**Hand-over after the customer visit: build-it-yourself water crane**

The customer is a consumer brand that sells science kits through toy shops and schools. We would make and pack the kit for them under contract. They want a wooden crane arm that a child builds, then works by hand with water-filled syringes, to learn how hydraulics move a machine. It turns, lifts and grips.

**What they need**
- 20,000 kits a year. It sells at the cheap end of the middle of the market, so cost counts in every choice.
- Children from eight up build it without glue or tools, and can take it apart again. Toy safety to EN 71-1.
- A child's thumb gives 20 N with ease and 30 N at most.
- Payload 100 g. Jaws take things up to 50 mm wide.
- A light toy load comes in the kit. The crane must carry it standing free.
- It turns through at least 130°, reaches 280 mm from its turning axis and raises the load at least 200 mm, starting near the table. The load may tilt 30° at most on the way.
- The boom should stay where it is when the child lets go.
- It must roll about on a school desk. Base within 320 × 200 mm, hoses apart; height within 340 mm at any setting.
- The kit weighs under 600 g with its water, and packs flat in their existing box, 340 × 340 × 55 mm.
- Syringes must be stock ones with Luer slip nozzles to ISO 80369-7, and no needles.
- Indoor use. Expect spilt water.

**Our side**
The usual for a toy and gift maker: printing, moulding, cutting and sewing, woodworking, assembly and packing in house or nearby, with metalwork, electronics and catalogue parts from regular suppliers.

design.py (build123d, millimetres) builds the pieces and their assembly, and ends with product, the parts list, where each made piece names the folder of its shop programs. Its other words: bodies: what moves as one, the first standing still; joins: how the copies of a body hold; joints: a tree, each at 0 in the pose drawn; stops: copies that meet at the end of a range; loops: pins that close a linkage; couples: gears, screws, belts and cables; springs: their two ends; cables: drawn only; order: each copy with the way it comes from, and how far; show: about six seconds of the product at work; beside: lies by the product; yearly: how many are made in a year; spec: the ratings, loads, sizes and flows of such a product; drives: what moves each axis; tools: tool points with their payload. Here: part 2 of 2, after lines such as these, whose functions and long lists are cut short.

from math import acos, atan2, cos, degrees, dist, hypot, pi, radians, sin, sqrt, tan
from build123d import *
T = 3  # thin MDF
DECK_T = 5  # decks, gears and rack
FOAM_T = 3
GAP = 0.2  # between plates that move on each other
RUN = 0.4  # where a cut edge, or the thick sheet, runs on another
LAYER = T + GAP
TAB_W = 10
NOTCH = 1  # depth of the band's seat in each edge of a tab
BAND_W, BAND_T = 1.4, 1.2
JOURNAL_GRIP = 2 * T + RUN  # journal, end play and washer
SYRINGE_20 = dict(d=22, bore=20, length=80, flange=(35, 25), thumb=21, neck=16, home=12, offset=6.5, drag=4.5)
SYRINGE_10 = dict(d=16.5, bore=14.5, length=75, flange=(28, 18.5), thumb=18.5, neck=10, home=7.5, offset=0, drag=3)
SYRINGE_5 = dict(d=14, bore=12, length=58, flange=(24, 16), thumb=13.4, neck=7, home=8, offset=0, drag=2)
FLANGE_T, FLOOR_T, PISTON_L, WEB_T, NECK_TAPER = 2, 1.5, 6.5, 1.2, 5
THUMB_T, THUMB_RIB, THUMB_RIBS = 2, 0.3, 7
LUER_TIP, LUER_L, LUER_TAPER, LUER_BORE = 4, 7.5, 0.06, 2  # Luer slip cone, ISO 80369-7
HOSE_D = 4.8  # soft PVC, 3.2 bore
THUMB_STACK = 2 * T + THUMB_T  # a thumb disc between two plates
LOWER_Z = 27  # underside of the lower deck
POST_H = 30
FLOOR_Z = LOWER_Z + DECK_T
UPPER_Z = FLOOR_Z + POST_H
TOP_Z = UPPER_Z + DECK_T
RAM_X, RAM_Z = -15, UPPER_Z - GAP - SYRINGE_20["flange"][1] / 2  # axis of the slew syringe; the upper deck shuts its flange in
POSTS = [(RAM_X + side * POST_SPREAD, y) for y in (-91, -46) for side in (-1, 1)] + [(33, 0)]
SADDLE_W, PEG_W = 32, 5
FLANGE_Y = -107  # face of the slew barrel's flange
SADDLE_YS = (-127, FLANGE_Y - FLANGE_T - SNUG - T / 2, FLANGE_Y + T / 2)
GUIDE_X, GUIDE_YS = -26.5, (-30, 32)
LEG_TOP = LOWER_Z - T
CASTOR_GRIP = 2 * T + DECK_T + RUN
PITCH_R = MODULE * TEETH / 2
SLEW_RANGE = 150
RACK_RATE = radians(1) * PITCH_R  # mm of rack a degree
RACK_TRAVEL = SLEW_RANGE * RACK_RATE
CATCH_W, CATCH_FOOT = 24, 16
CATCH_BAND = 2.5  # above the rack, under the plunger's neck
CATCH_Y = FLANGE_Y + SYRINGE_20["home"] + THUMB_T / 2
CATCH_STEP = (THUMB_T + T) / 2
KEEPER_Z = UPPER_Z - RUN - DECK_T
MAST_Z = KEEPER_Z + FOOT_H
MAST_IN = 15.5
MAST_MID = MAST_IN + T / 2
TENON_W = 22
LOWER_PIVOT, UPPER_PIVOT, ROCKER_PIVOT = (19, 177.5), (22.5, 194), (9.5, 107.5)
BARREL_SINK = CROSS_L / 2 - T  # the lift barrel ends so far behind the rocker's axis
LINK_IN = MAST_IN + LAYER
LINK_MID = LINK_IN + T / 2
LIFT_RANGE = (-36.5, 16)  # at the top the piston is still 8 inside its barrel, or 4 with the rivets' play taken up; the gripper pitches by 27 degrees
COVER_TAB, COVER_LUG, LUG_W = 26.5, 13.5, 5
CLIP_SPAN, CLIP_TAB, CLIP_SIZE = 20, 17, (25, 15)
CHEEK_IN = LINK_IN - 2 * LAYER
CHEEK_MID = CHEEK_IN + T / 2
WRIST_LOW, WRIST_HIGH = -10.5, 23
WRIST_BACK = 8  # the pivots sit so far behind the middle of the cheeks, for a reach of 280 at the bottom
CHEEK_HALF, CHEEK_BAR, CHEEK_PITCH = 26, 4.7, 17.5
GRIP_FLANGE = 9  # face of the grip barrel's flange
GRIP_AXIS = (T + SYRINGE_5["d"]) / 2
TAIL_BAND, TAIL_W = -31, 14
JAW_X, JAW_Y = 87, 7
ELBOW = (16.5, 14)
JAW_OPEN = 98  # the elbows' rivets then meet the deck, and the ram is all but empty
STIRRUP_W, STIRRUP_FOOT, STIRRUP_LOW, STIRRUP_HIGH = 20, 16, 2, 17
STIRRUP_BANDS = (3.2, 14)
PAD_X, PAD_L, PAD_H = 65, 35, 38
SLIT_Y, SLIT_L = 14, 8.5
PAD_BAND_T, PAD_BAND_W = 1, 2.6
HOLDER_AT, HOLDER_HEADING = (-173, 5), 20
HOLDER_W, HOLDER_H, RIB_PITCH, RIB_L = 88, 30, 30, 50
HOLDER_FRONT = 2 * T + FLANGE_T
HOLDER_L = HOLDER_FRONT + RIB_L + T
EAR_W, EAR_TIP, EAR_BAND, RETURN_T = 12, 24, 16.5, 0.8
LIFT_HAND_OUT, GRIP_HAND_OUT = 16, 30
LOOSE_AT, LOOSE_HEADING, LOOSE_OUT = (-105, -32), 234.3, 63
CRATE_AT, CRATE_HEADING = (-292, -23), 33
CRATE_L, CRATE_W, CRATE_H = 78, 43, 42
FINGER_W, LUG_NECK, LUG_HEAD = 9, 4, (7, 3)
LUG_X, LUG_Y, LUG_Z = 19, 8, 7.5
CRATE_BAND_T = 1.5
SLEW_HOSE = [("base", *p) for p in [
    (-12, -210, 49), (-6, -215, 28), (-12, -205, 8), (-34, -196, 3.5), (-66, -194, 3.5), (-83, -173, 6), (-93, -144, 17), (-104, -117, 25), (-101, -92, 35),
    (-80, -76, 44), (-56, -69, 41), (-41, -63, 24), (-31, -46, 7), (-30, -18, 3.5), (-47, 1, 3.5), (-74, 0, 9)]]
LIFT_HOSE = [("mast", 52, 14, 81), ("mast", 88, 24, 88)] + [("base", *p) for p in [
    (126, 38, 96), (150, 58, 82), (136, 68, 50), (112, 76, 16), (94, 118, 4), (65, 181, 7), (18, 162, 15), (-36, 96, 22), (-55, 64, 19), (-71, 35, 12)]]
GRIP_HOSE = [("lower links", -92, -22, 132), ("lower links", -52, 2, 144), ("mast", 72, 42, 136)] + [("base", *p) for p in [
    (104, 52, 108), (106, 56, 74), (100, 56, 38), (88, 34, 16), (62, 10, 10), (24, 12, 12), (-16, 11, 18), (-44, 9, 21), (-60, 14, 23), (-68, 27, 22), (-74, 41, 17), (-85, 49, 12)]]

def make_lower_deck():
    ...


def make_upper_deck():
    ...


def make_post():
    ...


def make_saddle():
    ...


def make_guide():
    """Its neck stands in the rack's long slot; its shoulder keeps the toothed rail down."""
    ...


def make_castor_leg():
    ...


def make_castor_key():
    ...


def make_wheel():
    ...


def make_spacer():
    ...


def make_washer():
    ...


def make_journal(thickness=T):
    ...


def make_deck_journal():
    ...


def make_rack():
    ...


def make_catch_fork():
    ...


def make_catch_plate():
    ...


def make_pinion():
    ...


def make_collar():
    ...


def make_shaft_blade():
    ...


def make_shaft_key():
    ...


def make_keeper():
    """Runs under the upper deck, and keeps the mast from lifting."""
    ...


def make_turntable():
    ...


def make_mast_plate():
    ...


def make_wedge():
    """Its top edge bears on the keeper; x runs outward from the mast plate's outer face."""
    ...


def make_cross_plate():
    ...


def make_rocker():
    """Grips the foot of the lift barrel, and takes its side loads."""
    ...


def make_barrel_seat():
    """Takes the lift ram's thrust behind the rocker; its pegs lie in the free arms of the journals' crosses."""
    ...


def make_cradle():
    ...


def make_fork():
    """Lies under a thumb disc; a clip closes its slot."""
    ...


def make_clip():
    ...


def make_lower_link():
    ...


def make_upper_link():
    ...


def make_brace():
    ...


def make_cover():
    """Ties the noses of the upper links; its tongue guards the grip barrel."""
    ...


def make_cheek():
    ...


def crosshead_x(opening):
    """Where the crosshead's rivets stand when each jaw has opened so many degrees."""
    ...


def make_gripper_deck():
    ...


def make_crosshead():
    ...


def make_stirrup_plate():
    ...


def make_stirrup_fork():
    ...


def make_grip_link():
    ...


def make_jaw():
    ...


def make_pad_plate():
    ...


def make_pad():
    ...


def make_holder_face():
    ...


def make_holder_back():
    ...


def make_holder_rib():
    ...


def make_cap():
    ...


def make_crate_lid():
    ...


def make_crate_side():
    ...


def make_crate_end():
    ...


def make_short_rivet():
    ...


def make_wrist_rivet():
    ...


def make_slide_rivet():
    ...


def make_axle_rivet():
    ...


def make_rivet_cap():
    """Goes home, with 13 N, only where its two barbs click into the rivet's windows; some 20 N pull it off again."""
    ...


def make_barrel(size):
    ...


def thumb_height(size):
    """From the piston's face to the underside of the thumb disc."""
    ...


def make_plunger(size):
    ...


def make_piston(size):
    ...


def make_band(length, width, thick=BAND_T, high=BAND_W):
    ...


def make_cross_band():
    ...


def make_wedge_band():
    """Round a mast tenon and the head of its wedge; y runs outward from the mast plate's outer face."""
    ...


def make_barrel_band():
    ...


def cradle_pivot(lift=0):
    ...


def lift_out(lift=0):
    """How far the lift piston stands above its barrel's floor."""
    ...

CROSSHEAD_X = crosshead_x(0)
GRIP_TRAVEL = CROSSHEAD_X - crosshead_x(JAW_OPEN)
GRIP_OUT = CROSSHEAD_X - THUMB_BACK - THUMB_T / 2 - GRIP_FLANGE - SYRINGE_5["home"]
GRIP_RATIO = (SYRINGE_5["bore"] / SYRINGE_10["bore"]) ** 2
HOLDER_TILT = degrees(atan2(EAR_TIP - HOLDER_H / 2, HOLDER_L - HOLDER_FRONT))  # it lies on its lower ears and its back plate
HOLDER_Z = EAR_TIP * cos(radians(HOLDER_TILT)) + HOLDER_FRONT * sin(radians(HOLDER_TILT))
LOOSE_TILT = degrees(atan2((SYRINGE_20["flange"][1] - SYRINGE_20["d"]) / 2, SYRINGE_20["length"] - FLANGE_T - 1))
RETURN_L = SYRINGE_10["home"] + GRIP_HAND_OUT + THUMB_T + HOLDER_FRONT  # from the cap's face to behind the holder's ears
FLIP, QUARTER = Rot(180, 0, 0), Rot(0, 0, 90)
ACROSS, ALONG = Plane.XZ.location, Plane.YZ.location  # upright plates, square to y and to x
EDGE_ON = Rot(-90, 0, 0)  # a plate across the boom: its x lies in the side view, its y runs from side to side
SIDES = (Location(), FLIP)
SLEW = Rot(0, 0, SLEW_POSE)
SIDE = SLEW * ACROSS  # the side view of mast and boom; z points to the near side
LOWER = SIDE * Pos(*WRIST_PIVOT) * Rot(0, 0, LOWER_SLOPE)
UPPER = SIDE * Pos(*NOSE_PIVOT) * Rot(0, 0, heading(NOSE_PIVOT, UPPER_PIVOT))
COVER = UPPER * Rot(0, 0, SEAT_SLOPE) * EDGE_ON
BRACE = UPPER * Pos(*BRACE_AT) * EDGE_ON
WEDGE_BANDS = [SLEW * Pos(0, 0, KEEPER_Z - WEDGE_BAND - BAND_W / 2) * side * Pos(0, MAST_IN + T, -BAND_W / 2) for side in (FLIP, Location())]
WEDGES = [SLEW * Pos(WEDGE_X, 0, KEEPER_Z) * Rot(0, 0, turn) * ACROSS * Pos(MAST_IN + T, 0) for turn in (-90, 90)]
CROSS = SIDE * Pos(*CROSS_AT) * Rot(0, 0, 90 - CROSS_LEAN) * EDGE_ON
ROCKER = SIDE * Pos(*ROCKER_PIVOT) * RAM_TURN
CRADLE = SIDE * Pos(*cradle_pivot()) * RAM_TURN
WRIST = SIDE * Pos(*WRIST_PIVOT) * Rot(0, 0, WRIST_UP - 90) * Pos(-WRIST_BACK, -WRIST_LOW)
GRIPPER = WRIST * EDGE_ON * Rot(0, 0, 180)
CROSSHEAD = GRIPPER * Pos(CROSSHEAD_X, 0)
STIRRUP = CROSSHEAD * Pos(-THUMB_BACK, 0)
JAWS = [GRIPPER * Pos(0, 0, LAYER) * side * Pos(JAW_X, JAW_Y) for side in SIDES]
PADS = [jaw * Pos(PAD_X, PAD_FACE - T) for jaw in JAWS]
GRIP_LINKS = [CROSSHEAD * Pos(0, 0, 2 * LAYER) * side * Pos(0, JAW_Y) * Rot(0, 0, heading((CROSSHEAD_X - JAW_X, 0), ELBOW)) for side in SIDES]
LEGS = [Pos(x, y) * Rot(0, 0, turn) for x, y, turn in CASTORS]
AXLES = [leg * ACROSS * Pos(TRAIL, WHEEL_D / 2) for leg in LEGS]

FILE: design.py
HOLDER = Pos(*HOLDER_AT, HOLDER_Z) * Rot(0, 0, HOLDER_HEADING) * Rot(0, HOLDER_TILT, 0)
CRATE = Pos(*CRATE_AT, CRATE_H / 2 + BAND_W + LUG_HEAD[1]) * Rot(0, 0, CRATE_HEADING)
LIDS = [CRATE * side * Pos(0, 0, CRATE_H / 2) for side in SIDES]
WALLS = [CRATE * Rot(0, 0, turn) * ACROSS * QUARTER * Pos(0, 0, CRATE_W / 2) for turn in (0, 180)]
ENDS = [CRATE * Rot(0, 0, turn) * ALONG * Pos(0, 0, CRATE_L / 2) for turn in (0, 180)]

SLEW_BARREL = Pos(RAM_X, FLANGE_Y - SYRINGE_20["length"], RAM_Z) * EDGE_ON * Rot(0, 0, 180)
LOOSE_BARREL = Pos(*LOOSE_AT, SYRINGE_20["d"] / 2) * Rot(0, 0, LOOSE_HEADING) * Rot(0, -LOOSE_TILT, 0) * ALONG
LIFT_BARREL = ROCKER * Pos(0, 0, -BARREL_SINK)
GRIP_BARREL = GRIPPER * Pos(GRIP_FLANGE - SYRINGE_5["length"], 0, GRIP_AXIS) * ALONG * QUARTER
HAND_BARRELS = [HOLDER * Pos(T + SYRINGE_10["length"], side * RIB_PITCH / 2) * Rot(0, -90, 0) for side in (-1, 1)]
PLUNGERS_20 = [SLEW_BARREL * Pos(0, 0, FLOOR_T), LOOSE_BARREL * Pos(0, 0, FLOOR_T + LOOSE_OUT)]
PLUNGERS_10 = [barrel * Pos(0, 0, FLOOR_T + out) for barrel, out in zip((LIFT_BARREL, *HAND_BARRELS), (lift_out(), LIFT_HAND_OUT, GRIP_HAND_OUT))]
PLUNGER_5 = GRIP_BARREL * Pos(0, 0, FLOOR_T + GRIP_OUT) * Rot(0, 0, 45)
CAP = PLUNGERS_10[2] * Pos(0, 0, thumb_height(SYRINGE_10) + THUMB_T + T / 2) * Rot(0, 0, -90)
THUMBS = [place * Pos(0, 0, -CATCH_STEP) for place in (CRADLE, CAP)]  # the middle of each caught thumb disc
CLIPS = [thumb * Rot(0, 0, turn) * ALONG * Pos(0, 0, CLIP_SPAN / 2) for thumb in THUMBS for turn in (0, 180)]
RIVETS = {  # where each head bears, and the plates that it passes
    "Mast": ([SIDE * Pos(*pivot) * side * Pos(0, 0, MAST_IN) for pivot in (LOWER_PIVOT, UPPER_PIVOT) for side in SIDES], 2),
    "Wrist": ([WRIST * Pos(WRIST_BACK, height) * side * Pos(0, 0, CHEEK_IN) for height in (WRIST_LOW, WRIST_HIGH) for side in SIDES], 3),
    "Slide": ([CROSSHEAD * Pos(0, side * JAW_Y, 3 * LAYER + T / 2) * FLIP for side in (1, -1)], 4),
    "Jaw": ([GRIPPER * Pos(JAW_X + x, side * (JAW_Y + y), z - T / 2) for x, y, z in ((0, 0, 0), (*ELBOW, LAYER)) for side in (1, -1)], 2),
    "Axle": ([axle * Pos(0, 0, -2 * LAYER - T / 2) for axle in AXLES], 5),
}


def tab_ends(place, reach):
    """Both ends of a plate whose tabs lie along y: z points outward, x along the tab's width."""
    return [place * Rot(0, 0, turn) * Pos(0, reach) * EDGE_ON for turn in (0, 180)]


def caps(kind):
    places, plates = RIVETS[kind]
    return [place * Pos(0, 0, plates * LAYER) * FLIP for place in places]


TRUNNIONS = tab_ends(ROCKER, MAST_IN - RUN / 2) + tab_ends(CRADLE, LINK_IN - RUN / 2)
POST_PLACES = [Pos(x, y, FLOOR_Z + POST_H / 2) * ALONG for x, y in POSTS]
RIBS = [HOLDER * Pos(HOLDER_FRONT, k * RIB_PITCH) * ACROSS for k in (-1, 0, 1)]

if __name__ == "__main__":
    post, saddle, guide, leg, key, wheel = make_post(), make_saddle(), make_guide(), make_castor_leg(), make_castor_key(), make_wheel()
    spacer, washer, journal, deck_journal, pinion = make_spacer(), make_washer(), make_journal(), make_deck_journal(), make_pinion()
    mast_plate, lower_link, upper_link, cheek, fork, clip = make_mast_plate(), make_lower_link(), make_upper_link(), make_cheek(), make_fork(), make_clip()
    grip_link, jaw, pad_plate, pad, holder_face, rib = make_grip_link(), make_jaw(), make_pad_plate(), make_pad(), make_holder_face(), make_holder_rib()
    wedge, wedge_band = make_wedge(), make_wedge_band()
    lid, wall, end = make_crate_lid(), make_crate_side(), make_crate_end()
    short_rivet, wrist_rivet, slide_rivet, axle_rivet, rivet_cap = make_short_rivet(), make_wrist_rivet(), make_slide_rivet(), make_axle_rivet(), make_rivet_cap()
    barrel_20, plunger_20, piston_20 = make_barrel(SYRINGE_20), make_plunger(SYRINGE_20), make_piston(SYRINGE_20)
    barrel_10, plunger_10, piston_10 = make_barrel(SYRINGE_10), make_plunger(SYRINGE_10), make_piston(SYRINGE_10)
    tab_band, cross_band, tenon_band = make_band(TAB_W - 2 * NOTCH, T), make_cross_band(), make_band(TENON_W - 2 * NOTCH, T)
    saddle_band = make_band(SADDLE_W - 2 * NOTCH, SADDLE_YS[2] - SADDLE_YS[0] + T)
    clip_band, cheek_band = make_band(CLIP_TAB - 2 * NOTCH, THUMB_STACK), make_band(2 * CHEEK_PITCH + TAB_W - 2 * NOTCH, T)
    pad_band, return_band = make_band(PAD_L - 2 * SLIT_L, T + FOAM_T, PAD_BAND_T, PAD_BAND_W), make_band(RETURN_L, EAR_W - NOTCH, RETURN_T)
    lid_band, wall_band, end_band = (make_band(length, LUG_NECK, CRATE_BAND_T) for length in (CRATE_L, CRATE_H, CRATE_W))
    saddles_mid = Pos(RAM_X, (SADDLE_YS[0] + SADDLE_YS[2]) / 2)
    catch = Pos(RAM_X, CATCH_Y, FLOOR_Z + DECK_T)

    assembly = Compound(children=[
        Pos(0, 0, LOWER_Z + DECK_T / 2) * make_lower_deck(),  # Lower deck-1
        Pos(0, 0, UPPER_Z + DECK_T / 2) * make_upper_deck(),  # Upper deck-1
        *[place * post for place in POST_PLACES],  # Post
        *[Pos(RAM_X, y, FLOOR_Z + POST_H / 2) * ACROSS * saddle for y in SADDLE_YS],  # Saddle
        *[Pos(GUIDE_X, y, FLOOR_Z) * ACROSS * guide for y in GUIDE_YS],  # Guide
        *[place * ACROSS * leg for place in LEGS],  # Castor leg
        *[place * Pos(0, 0, LEG_TOP) * ALONG * key for place in LEGS],  # Castor key
        *[axle * Pos(0, 0, side * 2 * LAYER) * wheel for axle in AXLES for side in (-1, 1)],  # Wheel
        *[axle * Pos(0, 0, side * LAYER) * spacer for axle in AXLES for side in (-1, 1)],  # Spacer
        *[place * Pos(0, 0, LAYER + T / 2) * spacer for place in RIVETS["Wrist"][0]],  # Spacer
        *[place * Pos(0, 0, 2 * LAYER + T / 2) * spacer for place in RIVETS["Slide"][0]],  # Spacer
        *[place * Pos(0, 0, LOWER_Z + DECK_T / 2) * deck_journal for place in (*LEGS, SLEW)],  # Deck journal
        *[place * Pos(0, 0, z) * washer for place in LEGS for z in (LEG_TOP + T / 2, LEG_TOP + CASTOR_GRIP - T / 2)],  # Washer
        *[place * Pos(0, 0, JOURNAL_GRIP - T / 2) * washer for place in TRUNNIONS],  # Washer
        SLEW * Pos(0, 0, LOWER_Z - RUN - T / 2) * washer,  # Washer-13
        *[place * Pos(0, 0, T / 2) * journal for place in TRUNNIONS],  # Journal
        Pos(0, 0, FLOOR_Z + DECK_T / 2) * make_rack(),  # Rack-1
        catch * Pos(0, -CATCH_STEP) * ACROSS * make_catch_fork(),  # Catch fork-1
        catch * Pos(0, CATCH_STEP) * ACROSS * make_catch_plate(),  # Catch plate-1
        *[SLEW * Pos(0, 0, FLOOR_Z + k * DECK_T) * pinion for k in (0.5, 1.5)],  # Pinion
        SLEW * Pos(0, 0, FLOOR_Z + 2.5 * DECK_T) * make_collar(),  # Collar-1
        SLEW * Pos(0, 0, FLOOR_Z) * ACROSS * make_shaft_blade(),  # Shaft blade-1
        SLEW * Pos(0, 0, FLOOR_Z) * ALONG * make_shaft_key(),  # Shaft key-1
        SLEW * Pos(0, 0, KEEPER_Z + DECK_T / 2) * make_keeper(),  # Keeper-1
        SLEW * Pos(0, 0, MAST_Z - DECK_T / 2) * make_turntable(),  # Turntable-1
        *[SIDE * Pos(0, 0, side * MAST_MID) * mast_plate for side in (1, -1)],  # Mast plate
        *[place * wedge for place in WEDGES],  # Wedge
        CROSS * make_cross_plate(),  # Cross plate-1
        ROCKER * make_rocker(),  # Rocker-1
        LIFT_BARREL * Pos(0, 0, -T / 2) * make_barrel_seat(),  # Barrel seat-1
        CRADLE * make_cradle(),  # Cradle-1
        *[place * Pos(0, 0, -CATCH_STEP) * fork for place in THUMBS],  # Fork
        *[place * Pos(0, 0, T / 2) * clip for place in CLIPS],  # Clip
        *[LOWER * Pos(0, 0, side * LINK_MID) * lower_link for side in (1, -1)],  # Lower link
        *[UPPER * Pos(0, 0, side * LINK_MID) * upper_link for side in (1, -1)],  # Upper link
        BRACE * make_brace(),  # Brace-1
        COVER * Pos(0, 0, T / 2) * make_cover(),  # Cover-1
        *[WRIST * Pos(0, 0, side * CHEEK_MID) * cheek for side in (1, -1)],  # Cheek
        GRIPPER * make_gripper_deck(),  # Gripper deck-1
        CROSSHEAD * Pos(0, 0, 3 * LAYER) * make_crosshead(),  # Crosshead-1
        STIRRUP * Pos(CATCH_STEP, 0) * ALONG * make_stirrup_plate(),  # Stirrup plate-1
        STIRRUP * Pos(-CATCH_STEP, 0) * ALONG * make_stirrup_fork(),  # Stirrup fork-1
        *[place * grip_link for place in GRIP_LINKS],  # Grip link
        *[place * jaw for place in JAWS],  # Jaw
        *[place * Pos(0, T / 2) * ACROSS * pad_plate for place in PADS],  # Pad plate
        *[place * Pos(0, -FOAM_T / 2) * ACROSS * pad for place in PADS],  # Pad
        *[HOLDER * Pos(x, 0) * ALONG * holder_face for x in (T / 2, HOLDER_FRONT - T / 2)],  # Holder face
        HOLDER * Pos(HOLDER_L - T / 2, 0) * ALONG * make_holder_back(),  # Holder back-1
        *[place * rib for place in RIBS],  # Holder rib
        CAP * make_cap(),  # Cap-1
        *[place * Pos(0, 0, -FOAM_T / 2) * lid for place in LIDS],  # Crate lid
        *[place * Pos(0, 0, -FOAM_T / 2) * wall for place in WALLS],  # Crate side
        *[place * Pos(0, 0, -FOAM_T / 2) * end for place in ENDS],  # Crate end
        *[place * short_rivet for place in RIVETS["Mast"][0]],  # Mast rivet
        *[place * wrist_rivet for place in RIVETS["Wrist"][0]],  # Wrist rivet
        *[place * slide_rivet for place in RIVETS["Slide"][0]],  # Slide rivet
        *[place * short_rivet for place in RIVETS["Jaw"][0]],  # Jaw rivet
        *[place * axle_rivet for place in RIVETS["Axle"][0]],  # Axle rivet
        *[place * rivet_cap for place in caps("Mast")],  # Red cap
        *[place * rivet_cap for place in caps("Wrist") + caps("Slide")],  # Blue cap
        *[place * rivet_cap for place in caps("Jaw")],  # Yellow cap
        *[place * rivet_cap for place in caps("Axle")],  # Green cap
        *[place * barrel_20 for place in (SLEW_BARREL, LOOSE_BARREL)],  # Large barrel
        *[place * plunger_20 for place in PLUNGERS_20],  # Large plunger
        *[place * piston_20 for place in PLUNGERS_20],  # Large piston
        *[place * barrel_10 for place in (LIFT_BARREL, *HAND_BARRELS)],  # Medium barrel
        *[place * plunger_10 for place in PLUNGERS_10],  # Medium plunger
        *[place * piston_10 for place in PLUNGERS_10],  # Medium piston
        GRIP_BARREL * make_barrel(SYRINGE_5),  # Small barrel-1
        PLUNGER_5 * make_plunger(SYRINGE_5),  # Small plunger-1
        PLUNGER_5 * make_piston(SYRINGE_5),  # Small piston-1
        *[place * tab_band for at in POST_PLACES for place in tab_ends(at, POST_H / 2 + DECK_T)],  # Tab band
        *[place * tab_band for place in tab_ends(CROSS, MAST_IN + T) + tab_ends(BRACE, LINK_IN + T)],  # Tab band
        *[place * Pos(0, 0, JOURNAL_GRIP) * tab_band for place in TRUNNIONS],  # Tab band
        *[COVER * Pos(COVER_TAB, side * LINK_MID, T) * tab_band for side in (-1, 1)],  # Tab band
        *[place * tab_band for at in RIBS for place in tab_ends(at * Pos(HOLDER_L / 2 - HOLDER_FRONT, 0) * QUARTER, HOLDER_L / 2)],  # Tab band
        *[place * Pos(0, 0, LEG_TOP + CASTOR_GRIP) * cross_band for place in LEGS],  # Cross band
        SLEW * Pos(0, 0, LOWER_Z - RUN - T) * FLIP * cross_band,  # Cross band-5
        *[place * wedge_band for place in WEDGE_BANDS],  # Wedge band
        *[place * ACROSS * tenon_band for place in PADS],  # Tenon band
        *[saddles_mid * Pos(0, 0, z) * saddle_band for z in (TOP_Z, LOWER_Z - BAND_W)],  # Saddle band
        catch * Pos(0, 0, CATCH_BAND) * make_band(CATCH_W - 2 * NOTCH, THUMB_STACK),  # Catch band-1
        *[place * Pos(0, 0, T) * clip_band for place in CLIPS],  # Clip band
        *[WRIST * side * Pos(0, 0, CHEEK_IN + T) * cheek_band for side in SIDES],  # Cheek band
        GRIPPER * Pos(TAIL_BAND, 0) * ALONG * make_barrel_band(),  # Barrel band-1
        STIRRUP * Pos(0, 0, STIRRUP_BANDS[0]) * make_band(THUMB_STACK, STIRRUP_FOOT - 2 * NOTCH),  # Lower stirrup band-1
        STIRRUP * Pos(0, 0, STIRRUP_BANDS[1]) * make_band(THUMB_STACK, STIRRUP_W - 2 * NOTCH),  # Upper stirrup band-1
        *[place * Pos(0, 0, side * SLIT_Y - PAD_BAND_W / 2) * pad_band for place in PADS for side in (-1, 1)],  # Pad band
        *[HOLDER * Pos(HOLDER_FRONT - RETURN_L / 2, RIB_PITCH / 2) * side * Pos(0, 0, EAR_BAND) * return_band for side in SIDES],  # Return band
        *[LIDS[0] * Pos(0, side * LUG_Y) * lid_band for side in (-1, 1)],  # Red crate band
        *[LIDS[1] * Pos(0, side * LUG_Y) * lid_band for side in (-1, 1)],  # Yellow crate band
        *[place * Pos(0, side * LUG_X) * wall_band for place in WALLS for side in (-1, 1)],  # Crate side band
        *[place * Pos(0, side * LUG_Z) * end_band for place in ENDS for side in (-1, 1)],  # Crate end band
    ])


# ---- Helpers for the product's description
def n(name, *numbers):
    return [f"{name}-{k}" for k in numbers]


def point(place, x=0, y=0, z=0):
    return list((place * Pos(x, y, z)).position)


def way(place, x=0, y=0, z=0):
    return list((place * Pos(x, y, z)).position - place.position)


def made(name, material, finish, folder=None):
    return {name: {"folder": folder or name.lower().replace(" ", "_"), "material": material, "finish": finish}}


def hinge(name, on, moves, place, axis=(0, 0, 1), **more):
    return {"name": name, "type": "hinge", "on": on, "moves": moves, "at": point(place), "axis": way(place, *axis), **more}


def slide(name, on, moves, place, span, **more):
    return {"name": name, "type": "slide", "on": on, "moves": moves, "at": point(place), "axis": way(place, z=1), "range": list(span), **more}


def loop(first, second, place):
    return {"between": [first, second], "at": point(place), "axis": way(place, z=1)}


def put(copies, place=Location(), toward=(0, 0, 1), travel=40):
    return {"put": [copies] if isinstance(copies, str) else copies, "from": way(place, *toward), "travel": travel}


def wind(copies):
    return {"put": copies, "in_place": "wound"}


def ties(bands, *held):
    return [[band, piece, "tie"] for band in bands for piece in held]


def nozzle(body, barrel, size, z, out=1):
    """A point on the nozzle's axis, and the way a hose runs there."""
    return [body, point(barrel, 0, size["offset"], z), way(barrel, z=-out)]


def circuit(ram, route, pump, seat=0):
    """A hose between two syringes, each (barrel's body, plunger's body, barrel, plunger, size), and the water from piston to piston; it begins behind the ram's seat."""
    first, last = ([nozzle(fixed, barrel, size, z, out) for z in (-bare, -LUER_L)][::out] for (fixed, _, barrel, _, size), out, bare in ((ram, 1, seat), (pump, -1, 0)))
    pistons = [nozzle(moving, plunger, size, 0, out) for (_, moving, _, plunger, size), out in ((ram, 1), (pump, -1))]
    spots = [Vector(first[-1][1]), *[Vector(p[1:]) for p in route], Vector(last[0][1])]
    hose = [*first, *[[p[0], list(p[1:]), list((spots[k + 2] - spots[k]).normalized())] for k, p in enumerate(route)], *last]
    charges = [
        {"d": size["bore"] - GAP, "finish": WATER, "through": [[fixed, point(barrel, z=FLOOR_T + GAP), way(barrel, z=1)], [moving, point(plunger, z=1), way(barrel, z=1)]]}
        for fixed, moving, barrel, plunger, size in (ram, pump)
    ]
    return [{"d": HOSE_D, "finish": "#8ed3e2 plastic", "through": hose}, {"d": LUER_BORE, "finish": WATER, "through": [pistons[0], *hose, pistons[1]]}, *charges]


def thrust(ram, pump, hand):
    """What a ram gives, in N, for a hand's force on its pump, after the friction of both pistons."""
    return (hand - pump["drag"]) * (ram["bore"] / pump["bore"]) ** 2 - ram["drag"]


def drive(joint, size, ram, pump, arm, speed):
    rated, peak = (round(thrust(ram, pump, hand) * arm, 2) for hand in (HAND_EASY, HAND_FULL))
    return {"joint": joint, "by": [f"{size} barrel-1", f"{size} plunger-1"], "rated": rated, "peak": peak, "speed": speed}


def syringe(size, k):
    return [f"{size} {part}-{k}" for part in ("barrel", "plunger", "piston")]


HAND_EASY, HAND_FULL = 20, 30  # N on a hand plunger
PAYLOAD = 0.1  # kg
WORKING_BAR = 2.5  # the full hand and the return bands give 2.3 in the grip circuit
LIFT_ARM = (lift_out(LIFT_RANGE[1]) - lift_out(LIFT_RANGE[1] - 1)) / radians(1)  # the ram's shortest lever, with the boom right up
SHOW_OPEN, SHOW_HOLD = (crosshead_x(opening) - CROSSHEAD_X for opening in (60, 25))

WOOD = """Lower deck, Upper deck, Post, Saddle, Guide, Castor leg, Castor key, Wheel, Spacer, Deck journal, Washer, Journal, Catch fork, Catch plate, Pinion, Collar,
Shaft blade, Shaft key, Keeper, Turntable, Mast plate, Wedge, Cross plate, Rocker, Barrel seat, Cradle, Fork, Clip, Lower link, Upper link, Brace, Cover, Cheek, Gripper deck, Crosshead,
Stirrup plate, Stirrup fork, Grip link, Jaw, Pad plate, Holder face, Holder back, Holder rib, Cap"""
RED, BLUE, YELLOW, GREEN = "#d8262c plastic", "#4f7fc4 plastic", "#f6c915 plastic", "#6f8222 plastic"
WATER = "#1fa6dd plastic"  # tinted water
PALE, AMBER, ORANGE, LIME = "#8fb0e0 rubber", "#fbbd3c rubber", "#f7962e rubber", "#7cc85a rubber"
BANDS = {  # flat length and colour
    "Tab band": (8, PALE), "Cross band": (8, PALE), "Tenon band": (16, PALE), "Wedge band": (16, PALE), "Saddle band": (30, AMBER), "Catch band": (16, AMBER), "Clip band": (16, ORANGE),
    "Cheek band": (30, ORANGE), "Barrel band": (16, ORANGE), "Lower stirrup band": (16, ORANGE), "Upper stirrup band": (16, ORANGE), "Pad band": (16, ORANGE),
    "Red crate band": (70, "#e0312f rubber"), "Yellow crate band": (70, AMBER), "Crate side band": (40, LIME), "Crate end band": (40, LIME),
    "Return band": (25, ORANGE),  # 1.5 square; the pair pulls 10 N with the jaws shut and 14 N with them open, against 6 N of piston friction
}
SYRINGES = {"Large": (20, "#8496ad plastic", (5.5, 4.5, 1.8)), "Medium": (10, "#5d4c63 plastic", (3.2, 2.4, 1)), "Small": (5, "#8496ad plastic", (2.2, 1.6, 0.7))}

pieces = {}
for name in WOOD.split(","):
    pieces |= made(name.strip(), "MDF", "#e6bf98 MDF")
pieces |= made("Gripper deck", "plywood", "#ecd2a4 MDF")  # birch, face grain lengthwise
pieces |= made("Rack", "acrylic", "black plastic")
for name in ("Pad", "Crate lid", "Crate side", "Crate end"):
    pieces |= made(name, "foam", "#30599c foam")  # EVA
for name, colour, folder in (("Mast rivet", RED, "short_rivet"), ("Jaw rivet", YELLOW, "short_rivet"), ("Wrist rivet", BLUE, None), ("Slide rivet", BLUE, None), ("Axle rivet", GREEN, None)):
    pieces |= made(name, "PP", colour, folder)
for name, colour in (("Red cap", RED), ("Blue cap", BLUE), ("Yellow cap", YELLOW), ("Green cap", GREEN)):
    pieces |= made(name, "PP", colour, "rivet_cap")
for name, (length, colour) in BANDS.items():
    pieces[name] = {"bought": f"rubber band, {length} mm flat length", "material": "rubber NR", "finish": colour}
for size, (ml, colour, grams) in SYRINGES.items():
    for part, material, finish, g in zip(("barrel", "plunger", "piston"), ("PP", "PP", "rubber"), ("clear", colour, "black rubber"), grams):
        pieces[f"{size} {part}"] = {"bought": f"syringe {ml} ml, Luer slip, as water cylinder", "material": material, "finish": finish, "grams": g}

bodies = {
    "base": ["Lower deck-1"],
    "rack": ["Rack-1", "Catch fork-1", "Catch plate-1", "Catch band-1", *syringe("Large", 1)[1:]],
    "mast": [*n("Mast plate", 1, 2), "Cross plate-1", "Turntable-1", "Keeper-1", "Collar-1", *n("Pinion", 1, 2), "Shaft blade-1", "Shaft key-1", "Deck journal-5", "Washer-13",
             "Cross band-5", *n("Wedge", 1, 2), *n("Wedge band", 1, 2), *n("Tab band", 11, 12), *n("Mast rivet", 1, 2, 3, 4), *n("Red cap", 1, 2, 3, 4)],
    "lower links": n("Lower link", 1, 2),
    "upper links": [*n("Upper link", 1, 2), "Brace-1", "Cover-1", *n("Tab band", 13, 14, 19, 20)],
    "rocker": ["Rocker-1", "Barrel seat-1", "Medium barrel-1", *n("Journal", 1, 2), *n("Washer", 9, 10), *n("Tab band", 15, 16)],
    "cradle": ["Cradle-1", "Fork-1", *n("Clip", 1, 2), *n("Clip band", 1, 2), *syringe("Medium", 1)[1:], *n("Journal", 3, 4), *n("Washer", 11, 12), *n("Tab band", 17, 18)],
    "wrist": ["Gripper deck-1", *n("Cheek", 1, 2), *n("Cheek band", 1, 2), "Small barrel-1", "Barrel band-1", *n("Wrist rivet", 1, 2, 3, 4), *n("Blue cap", 1, 2, 3, 4),
              *n("Spacer", 9, 10, 11, 12), *n("Jaw rivet", 1, 2), *n("Yellow cap", 1, 2)],
    "crosshead": ["Crosshead-1", "Stirrup plate-1", "Stirrup fork-1", "Lower stirrup band-1", "Upper stirrup band-1", *syringe("Small", 1)[1:], *n("Slide rivet", 1, 2),
                  *n("Blue cap", 5, 6), *n("Spacer", 13, 14)],
    "holder": [*n("Holder face", 1, 2), "Holder back-1", *n("Holder rib", 1, 2, 3), *n("Tab band", 21, 22, 23, 24, 25, 26), *n("Return band", 1, 2), *n("Medium barrel", 2, 3)],
    "slew plunger": syringe("Large", 2)[1:],
    "lift plunger": syringe("Medium", 2)[1:],
    "grip plunger": [*syringe("Medium", 3)[1:], "Cap-1", "Fork-2", *n("Clip", 3, 4), *n("Clip band", 3, 4)],
}
CRATE_BANDS = [*n("Red crate band", 1, 2), *n("Yellow crate band", 1, 2), *n("Crate side band", 1, 2, 3, 4), *n("Crate end band", 1, 2, 3, 4)]
LIFT_STROKE = [lift_out(lift) - lift_out() for lift in LIFT_RANGE]
# Slew ends at the ends of the upper deck's window. Lift ends below when its ram is empty, and above where the lower links' cams meet the upper links.
# Grip ends on the pads when shut, and at the elbows' rivets when open.
joints = [
    hinge("slew", "base", "mast", Pos(0, 0, TOP_Z), range=[-SLEW_RANGE, 0]),
    hinge("lift", "mast", "lower links", SIDE * Pos(*LOWER_PIVOT), (0, 0, -1), range=list(LIFT_RANGE)),
    slide("grip", "wrist", "crosshead", GRIP_BARREL * Pos(0, 0, SYRINGE_5["length"]), (-GRIP_TRAVEL, 0)),
    slide("rack", "base", "rack", SLEW_BARREL * Pos(0, 0, SYRINGE_20["length"]), (0, RACK_TRAVEL)),
    hinge("upper links", "mast", "upper links", SIDE * Pos(*UPPER_PIVOT)),
    hinge("wrist", "lower links", "wrist", LOWER),
    hinge("rocker", "mast", "rocker", SIDE * Pos(*ROCKER_PIVOT)),
    slide("lift ram", "rocker", "cradle", LIFT_BARREL * Pos(0, 0, SYRINGE_10["length"]), LIFT_STROKE),
    slide("slew plunger", "base", "slew plunger", PLUNGERS_20[1], (-RACK_TRAVEL, 0)),
    slide("holder", "base", "holder", Pos(*HOLDER_AT) * Rot(-40, 0, 0), (0, 70), loose=True),
    slide("lift plunger", "holder", "lift plunger", PLUNGERS_10[1], (-LIFT_STROKE[1], -LIFT_STROKE[0])),
    slide("grip plunger", "holder", "grip plunger", PLUNGERS_10[2], (0, GRIP_TRAVEL * GRIP_RATIO)),
]
loops = [loop("upper links", "wrist", UPPER), loop("cradle", "lower links", SIDE * Pos(*cradle_pivot()))]
joins = [
    *ties(["Saddle band-1", "Saddle band-2"], *n("Saddle", 1, 2, 3)),
    *ties(["Catch band-1"], "Catch fork-1", "Catch plate-1"),
    *ties(["Cross band-5"], "Shaft blade-1", "Shaft key-1"),
    *ties(n("Tab band", 11, 12), "Cross plate-1"),
    *ties(n("Tab band", 13, 14), "Brace-1"),
    *ties(n("Tab band", 15, 16), "Rocker-1"),
    *ties(n("Tab band", 17, 18), "Cradle-1"),
    *ties(n("Clip band", 1, 2), "Cradle-1", "Fork-1"),
    *ties(n("Clip band", 3, 4), "Cap-1", "Fork-2"),
    *ties(n("Cheek band", 1, 2), "Gripper deck-1"),
    *ties(["Barrel band-1"], "Gripper deck-1", "Small barrel-1"),
    *ties(["Lower stirrup band-1", "Upper stirrup band-1"], "Stirrup plate-1", "Stirrup fork-1"),
    # Each band of the crate is hooked on the lugs of two panels, and holds down the panel between them
    *ties([*n("Red crate band", 1, 2), *n("Yellow crate band", 1, 2)], *n("Crate end", 1, 2)),
    *ties(n("Crate side band", 1, 2), *n("Crate lid", 1, 2), "Crate side-1"),
    *ties(n("Crate side band", 3, 4), *n("Crate lid", 1, 2), "Crate side-2"),
    *ties(n("Crate end band", 1, 2), *n("Crate side", 1, 2), "Crate end-1"),
    *ties(n("Crate end band", 3, 4), *n("Crate side", 1, 2), "Crate end-2"),
    # The boom's weight keeps the barrel on its seat; against a pull the rocker's ribs hold it, and the end of its hose behind the seat
    ["Medium barrel-1", "Rocker-1", "press"],
]
for k in range(1, 6):
    joins += ties(n("Tab band", 2 * k - 1, 2 * k), f"Post-{k}")
for k in range(1, 4):
    joins += ties(n("Tab band", 19 + 2 * k, 20 + 2 * k), f"Holder rib-{k}")
castor_steps = []
for k, (place, axle) in enumerate(zip(LEGS, AXLES), 1):
    bodies[f"castor {k}"] = [f"Castor leg-{k}", f"Castor key-{k}", f"Deck journal-{k}", f"Cross band-{k}", *n("Washer", 2 * k - 1, 2 * k), *n("Spacer", 2 * k - 1, 2 * k)]
    bodies[f"keyed wheel {k}"] = [f"Wheel-{2 * k - 1}", f"Axle rivet-{k}", f"Green cap-{k}"]
    bodies[f"free wheel {k}"] = [f"Wheel-{2 * k}"]
    joints += [hinge(f"castor {k}", "base", f"castor {k}", place * Pos(0, 0, LOWER_Z)),
               hinge(f"keyed wheel {k}", f"castor {k}", f"keyed wheel {k}", axle), hinge(f"free wheel {k}", f"keyed wheel {k}", f"free wheel {k}", axle * Pos(0, 0, 2 * LAYER))]
    joins += ties([f"Cross band-{k}"], f"Castor leg-{k}", f"Castor key-{k}")
    joins += [[f"{cap} cap-{k}", f"{kind} rivet-{k}", "snap"] for cap, kind in (("Green", "Axle"), ("Red", "Mast"), ("Blue", "Wrist"), ("Yellow", "Jaw"))]
    castor_steps += [
        {"group": f"castor {k}", "steps": [
            {"put": [f"Axle rivet-{k}"]},
            *[put(copy, axle) for copy in (f"Wheel-{2 * k - 1}", f"Spacer-{2 * k - 1}", f"Castor leg-{k}", f"Spacer-{2 * k}", f"Wheel-{2 * k}", f"Green cap-{k}")],
            *[put(copy) for copy in (f"Castor key-{k}", f"Washer-{2 * k - 1}", f"Deck journal-{k}")]]},
        put(f"@castor {k}", toward=(0, 0, -1)), put(f"Washer-{2 * k}"), wind([f"Cross band-{k}"]),
    ]
for k, side in ((1, "near"), (2, "far")):
    bodies[f"{side} jaw"] = [f"Jaw-{k}", f"Pad plate-{k}", f"Pad-{k}", f"Tenon band-{k}", *n("Pad band", 2 * k - 1, 2 * k), f"Jaw rivet-{k + 2}", f"Yellow cap-{k + 2}"]
    bodies[f"{side} grip link"] = [f"Grip link-{k}"]
    joints += [hinge(f"{side} jaw", "wrist", f"{side} jaw", JAWS[k - 1]), hinge(f"{side} grip link", "crosshead", f"{side} grip link", GRIP_LINKS[k - 1])]
    loops.append(loop(f"{side} grip link", f"{side} jaw", JAWS[k - 1] * Pos(*ELBOW)))
    joins += [[f"Blue cap-{k + 4}", f"Slide rivet-{k}", "snap"], *ties(n("Pad band", 2 * k - 1, 2 * k), f"Pad plate-{k}", f"Pad-{k}")]
    joins += ties([f"Wedge band-{k}"], f"Mast plate-{k}", f"Wedge-{k}") + ties([f"Tenon band-{k}"], f"Jaw-{k}") + ties([f"Tab band-{18 + k}"], f"Upper link-{k}")

NEAR, FAR, DOWN = (0, 0, 1), (0, 0, -1), (0, 0, -1)


def thumb_catch(k, plate):
    """Steps that shut a thumb disc in between a fork and a plate."""
    place = THUMBS[k - 1]
    return [put(f"Fork-{k}", place, (-1, 0, 0)), put(plate, place), *[put(f"Clip-{j}", CLIPS[j - 1], travel=12) for j in (2 * k - 1, 2 * k)], wind(n("Clip band", 2 * k - 1, 2 * k))]


def riveted(kind, cap, numbers, first=0):
    places = RIVETS[kind][0]
    return [step for k in numbers for step in (put(f"{kind} rivet-{k}", places[k - 1], DOWN, RIVETS[kind][1] * LAYER + 1), put(f"{cap} cap-{k + first}", places[k - 1], travel=10))]


# Last come the hoses: each is filled from its hand syringe, away from the wood, threaded, and pushed on to its emptied ram; they have no step
order = [
    {"put": ["Lower deck-1"]},
    *castor_steps,
    put("Rack-1"), put(n("Guide", 1, 2)), put(n("Post", 1, 2, 3, 4, 5)), put(n("Saddle", 1, 2, 3)), wind([*n("Tab band", 2, 4, 6, 8, 10), "Saddle band-2"]),
    put("Catch fork-1"), put(syringe("Large", 1)), put("Catch plate-1"), wind(["Catch band-1"]),
    {"group": "slew shaft", "steps": [{"put": ["Shaft blade-1"]}, put("Shaft key-1", travel=50), *[put(copy, toward=DOWN) for copy in ("Collar-1", "Pinion-2", "Pinion-1", "Deck journal-5")]]},
    put("@slew shaft"), put("Washer-13", toward=DOWN), wind(["Cross band-5"]),
    put("Keeper-1"), put("Upper deck-1"), wind([*n("Tab band", 1, 3, 5, 7, 9), "Saddle band-1"]), put("Turntable-1"),
    {"group": "mast", "steps": [
        {"put": ["Rocker-1"]}, put(syringe("Medium", 1), ROCKER), put("Barrel seat-1", ROCKER, DOWN), *thumb_catch(1, "Cradle-1"),
        *[put(f"Journal-{k}", TRUNNIONS[k - 1], travel=15) for k in (1, 2, 3, 4)],
        put("Mast plate-1", SIDE, NEAR), put("Cross plate-1", SIDE, FAR), put("Mast plate-2", SIDE, FAR),
        *[put(f"Washer-{k + 8}", TRUNNIONS[k - 1]) for k in (1, 2)], wind(n("Tab band", 11, 12, 15, 16))]},
    put("@mast"), put("Wedge-1", SIDE, NEAR, 20), put("Wedge-2", SIDE, FAR, 20), wind(n("Wedge band", 1, 2)),
    put("Lower link-1", SIDE, NEAR), put("Lower link-2", SIDE, FAR), *[put(f"Washer-{k + 8}", TRUNNIONS[k - 1]) for k in (3, 4)], wind(n("Tab band", 17, 18)),
    *riveted("Mast", "Red", (1, 2)),
    {"group": "gripper", "steps": [
        {"put": ["Gripper deck-1"]},
        *[step for k in (1, 2) for step in (
            {"group": f"jaw {k}", "steps": [{"put": [f"Jaw-{k}"]}, put(f"Pad plate-{k}", JAWS[k - 1], (0, -1, 0)), wind([f"Tenon band-{k}"]),
                                            put(f"Pad-{k}", JAWS[k - 1], (0, -1, 0)), wind(n("Pad band", 2 * k - 1, 2 * k))]},
            put(f"@jaw {k}", GRIPPER))],
        *riveted("Jaw", "Yellow", (1, 2)), put(n("Spacer", 13, 14), GRIPPER), put(n("Grip link", 1, 2), GRIPPER), *riveted("Jaw", "Yellow", (3, 4)),
        put("Crosshead-1", GRIPPER), *riveted("Slide", "Blue", (1, 2), 4),
        put("Stirrup fork-1", GRIPPER), put(syringe("Small", 1), GRIPPER), put("Stirrup plate-1", GRIPPER),
        wind(["Lower stirrup band-1", "Upper stirrup band-1", "Barrel band-1"]),
        put("Cheek-1", SIDE, NEAR), put("Cheek-2", SIDE, FAR), wind(n("Cheek band", 1, 2))]},
    put("@gripper", GRIPPER, (1, 0, 0), 80), put(n("Spacer", 9, 10), GRIPPER, DOWN), *riveted("Wrist", "Blue", (1, 2)),
    {"group": "upper links", "steps": [{"put": ["Brace-1"]}, put("Upper link-1", SIDE, NEAR), put("Upper link-2", SIDE, FAR), wind(n("Tab band", 13, 14))]},
    put("@upper links", travel=80), *riveted("Mast", "Red", (3, 4)), put(n("Spacer", 11, 12), GRIPPER, (1, 0, 0)), *riveted("Wrist", "Blue", (3, 4)),
    put("Cover-1", COVER), wind(n("Tab band", 19, 20)),
    {"group": "holder", "steps": [
        {"put": ["Holder back-1"]}, put(n("Holder rib", 1, 2, 3), HOLDER, (-1, 0, 0)), put("Holder face-2", HOLDER, (-1, 0, 0)),
        put(n("Medium barrel", 2, 3), HOLDER, (-1, 0, 0), 90), put("Holder face-1", HOLDER, (-1, 0, 0)), wind(n("Tab band", 21, 22, 23, 24, 25, 26)),
        put(syringe("Medium", 3)[1:], HOLDER, (-1, 0, 0), 80), *thumb_catch(2, "Cap-1"), put(syringe("Medium", 2)[1:], HOLDER, (-1, 0, 0), 80), wind(n("Return band", 1, 2))]},
    put("@holder", travel=60), put(syringe("Large", 2), travel=60),
    {"group": "crate", "steps": [
        {"put": ["Crate lid-2"]}, put(n("Crate side", 1, 2)), put("Crate end-1", ENDS[0]), put("Crate end-2", ENDS[1]), put("Crate lid-1"), wind(CRATE_BANDS)]},
    put("@crate", travel=60),
]

product = {
    "name": "Hydraulic crane kit",
    "yearly": 20000,
    "pieces": pieces,
    "bodies": bodies,
    "joins": joins,
    "joints": joints,
    "stops": [{"joint": "lift", "at": LIFT_RANGE[1], "between": [f"Lower link-{k}", f"Upper link-{k}"]} for k in (1, 2)],
    "loops": loops,
    "couples": [
        {"follows": "rack", "drive": "slew", "ratio": -RACK_RATE, "between": ["Rack-1", "Pinion-1"]},
        {"follows": "slew plunger", "drive": "rack", "ratio": -1, "cable": True},
        {"follows": "lift plunger", "drive": "lift ram", "ratio": -1, "cable": True},
        {"follows": "grip plunger", "drive": "grip", "ratio": -GRIP_RATIO, "cable": True},
    ],
    # Piston friction holds the boom with up to 65 g; the full payload needs a thumb on the lift plunger.
    # The grip is rated for the hand alone: the return bands add 7 N at the ram in shutting, and take 7 to 10 N in opening, which then needs 20 N at the cap.
    "drives": [
        drive("slew", "Large", SYRINGE_20, SYRINGE_20, PITCH_R / 1000, speed=50),
        drive("lift", "Medium", SYRINGE_10, SYRINGE_10, LIFT_ARM / 1000, speed=20),
        drive("grip", "Small", SYRINGE_5, SYRINGE_10, 1, speed=20),
    ],
    # The payload is for a base that is held down. Standing free, at the worst slew, lift and castor setting, the crane bears 14 g in its jaws; its crate weighs 8 g.
    "tools": [{"on": "Gripper deck-1", "at": point(GRIPPER, JAW_X + PAD_X, 0, LAYER), "payload_kg": PAYLOAD}],
    "springs": [
        {"copy": f"Return band-{k}", "from": ["holder", point(HOLDER, HOLDER_FRONT, RIB_PITCH / 2, z)], "to": ["grip plunger", point(HOLDER, HOLDER_FRONT - RETURN_L, RIB_PITCH / 2, z)]}
        for k, z in ((1, EAR_BAND + BAND_W / 2), (2, -EAR_BAND - BAND_W / 2))
    ],
    # There is no electric rail, motor, brake or sensor. The hand is the supply: three closed water circuits.
    # Slew: loose 20 ml syringe to the 20 ml ram in the base. Lift: near 10 ml syringe of the holder to the 10 ml ram in the mast.
    # Grip: far 10 ml syringe of the holder to the 5 ml ram on the wrist.
    "cables": [
        *circuit(("base", "rack", SLEW_BARREL, PLUNGERS_20[0], SYRINGE_20), SLEW_HOSE, ("base", "slew plunger", LOOSE_BARREL, PLUNGERS_20[1], SYRINGE_20)),
        *circuit(("rocker", "cradle", LIFT_BARREL, PLUNGERS_10[0], SYRINGE_10), LIFT_HOSE, ("holder", "lift plunger", HAND_BARRELS[0], PLUNGERS_10[1], SYRINGE_10), seat=T),
        *circuit(("wrist", "crosshead", GRIP_BARREL, PLUNGER_5, SYRINGE_5), [*GRIP_HOSE[:2], *[("mast", *point(CROSS, z=z)) for z in (32, 0, -30)], *GRIP_HOSE[2:]],
                 ("holder", "grip plunger", HAND_BARRELS[1], PLUNGERS_10[2], SYRINGE_10)),
    ],
    "beside": [*syringe("Large", 2), *n("Crate lid", 1, 2), *n("Crate side", 1, 2), *n("Crate end", 1, 2), *CRATE_BANDS],
    "order": order,
    "show": [
        {"move": {"slew": -105, "grip": SHOW_OPEN}, "seconds": 1.4},
        {"move": {"lift": -36}, "seconds": 1.2},
        {"move": {"grip": SHOW_HOLD}, "seconds": 0.7},
        {"move": {"lift": 12}, "seconds": 1.2},
        {"move": {"slew": 0, "lift": -15}, "seconds": 1.4},
        {"move": {"grip": SHOW_OPEN}, "seconds": 0.6},
        {"move": {"lift": 0, "grip": 0}, "seconds": 0.8},
    ],
    "spec": {
        "grams": 370,
        "work": [
            {"drive": "rack", "by": "fluid", "out": "slew", "travel": SLEW_RANGE, "newtons": 200, "rated": thrust(SYRINGE_20, SYRINGE_20, HAND_FULL)},
            {"drive": "lift ram", "by": "fluid", "out": "lift", "travel": LIFT_RANGE[1] - LIFT_RANGE[0], "newtons": 600, "rated": thrust(SYRINGE_10, SYRINGE_10, HAND_FULL)},
            {"drive": "grip", "by": "fluid", "out": "near jaw", "travel": JAW_OPEN, "newtons": 1.5 * PAD_X, "rated": thrust(SYRINGE_5, SYRINGE_10, HAND_FULL)},
        ],
        "flows": [
            {"of": "water", "bar": WORKING_BAR, "bore": LUER_BORE, "in": point(pump, z=FLOOR_T + LUER_BORE), "out": out}
            for pump, out in ((LOOSE_BARREL, point(SLEW_BARREL, 0, SYRINGE_20["offset"], -LUER_L / 2)),
                              (HAND_BARRELS[0], point(LIFT_BARREL, z=FLOOR_T + LUER_BORE)), (HAND_BARRELS[1], point(GRIP_BARREL, z=FLOOR_T + LUER_BORE)))
        ],
    },
}
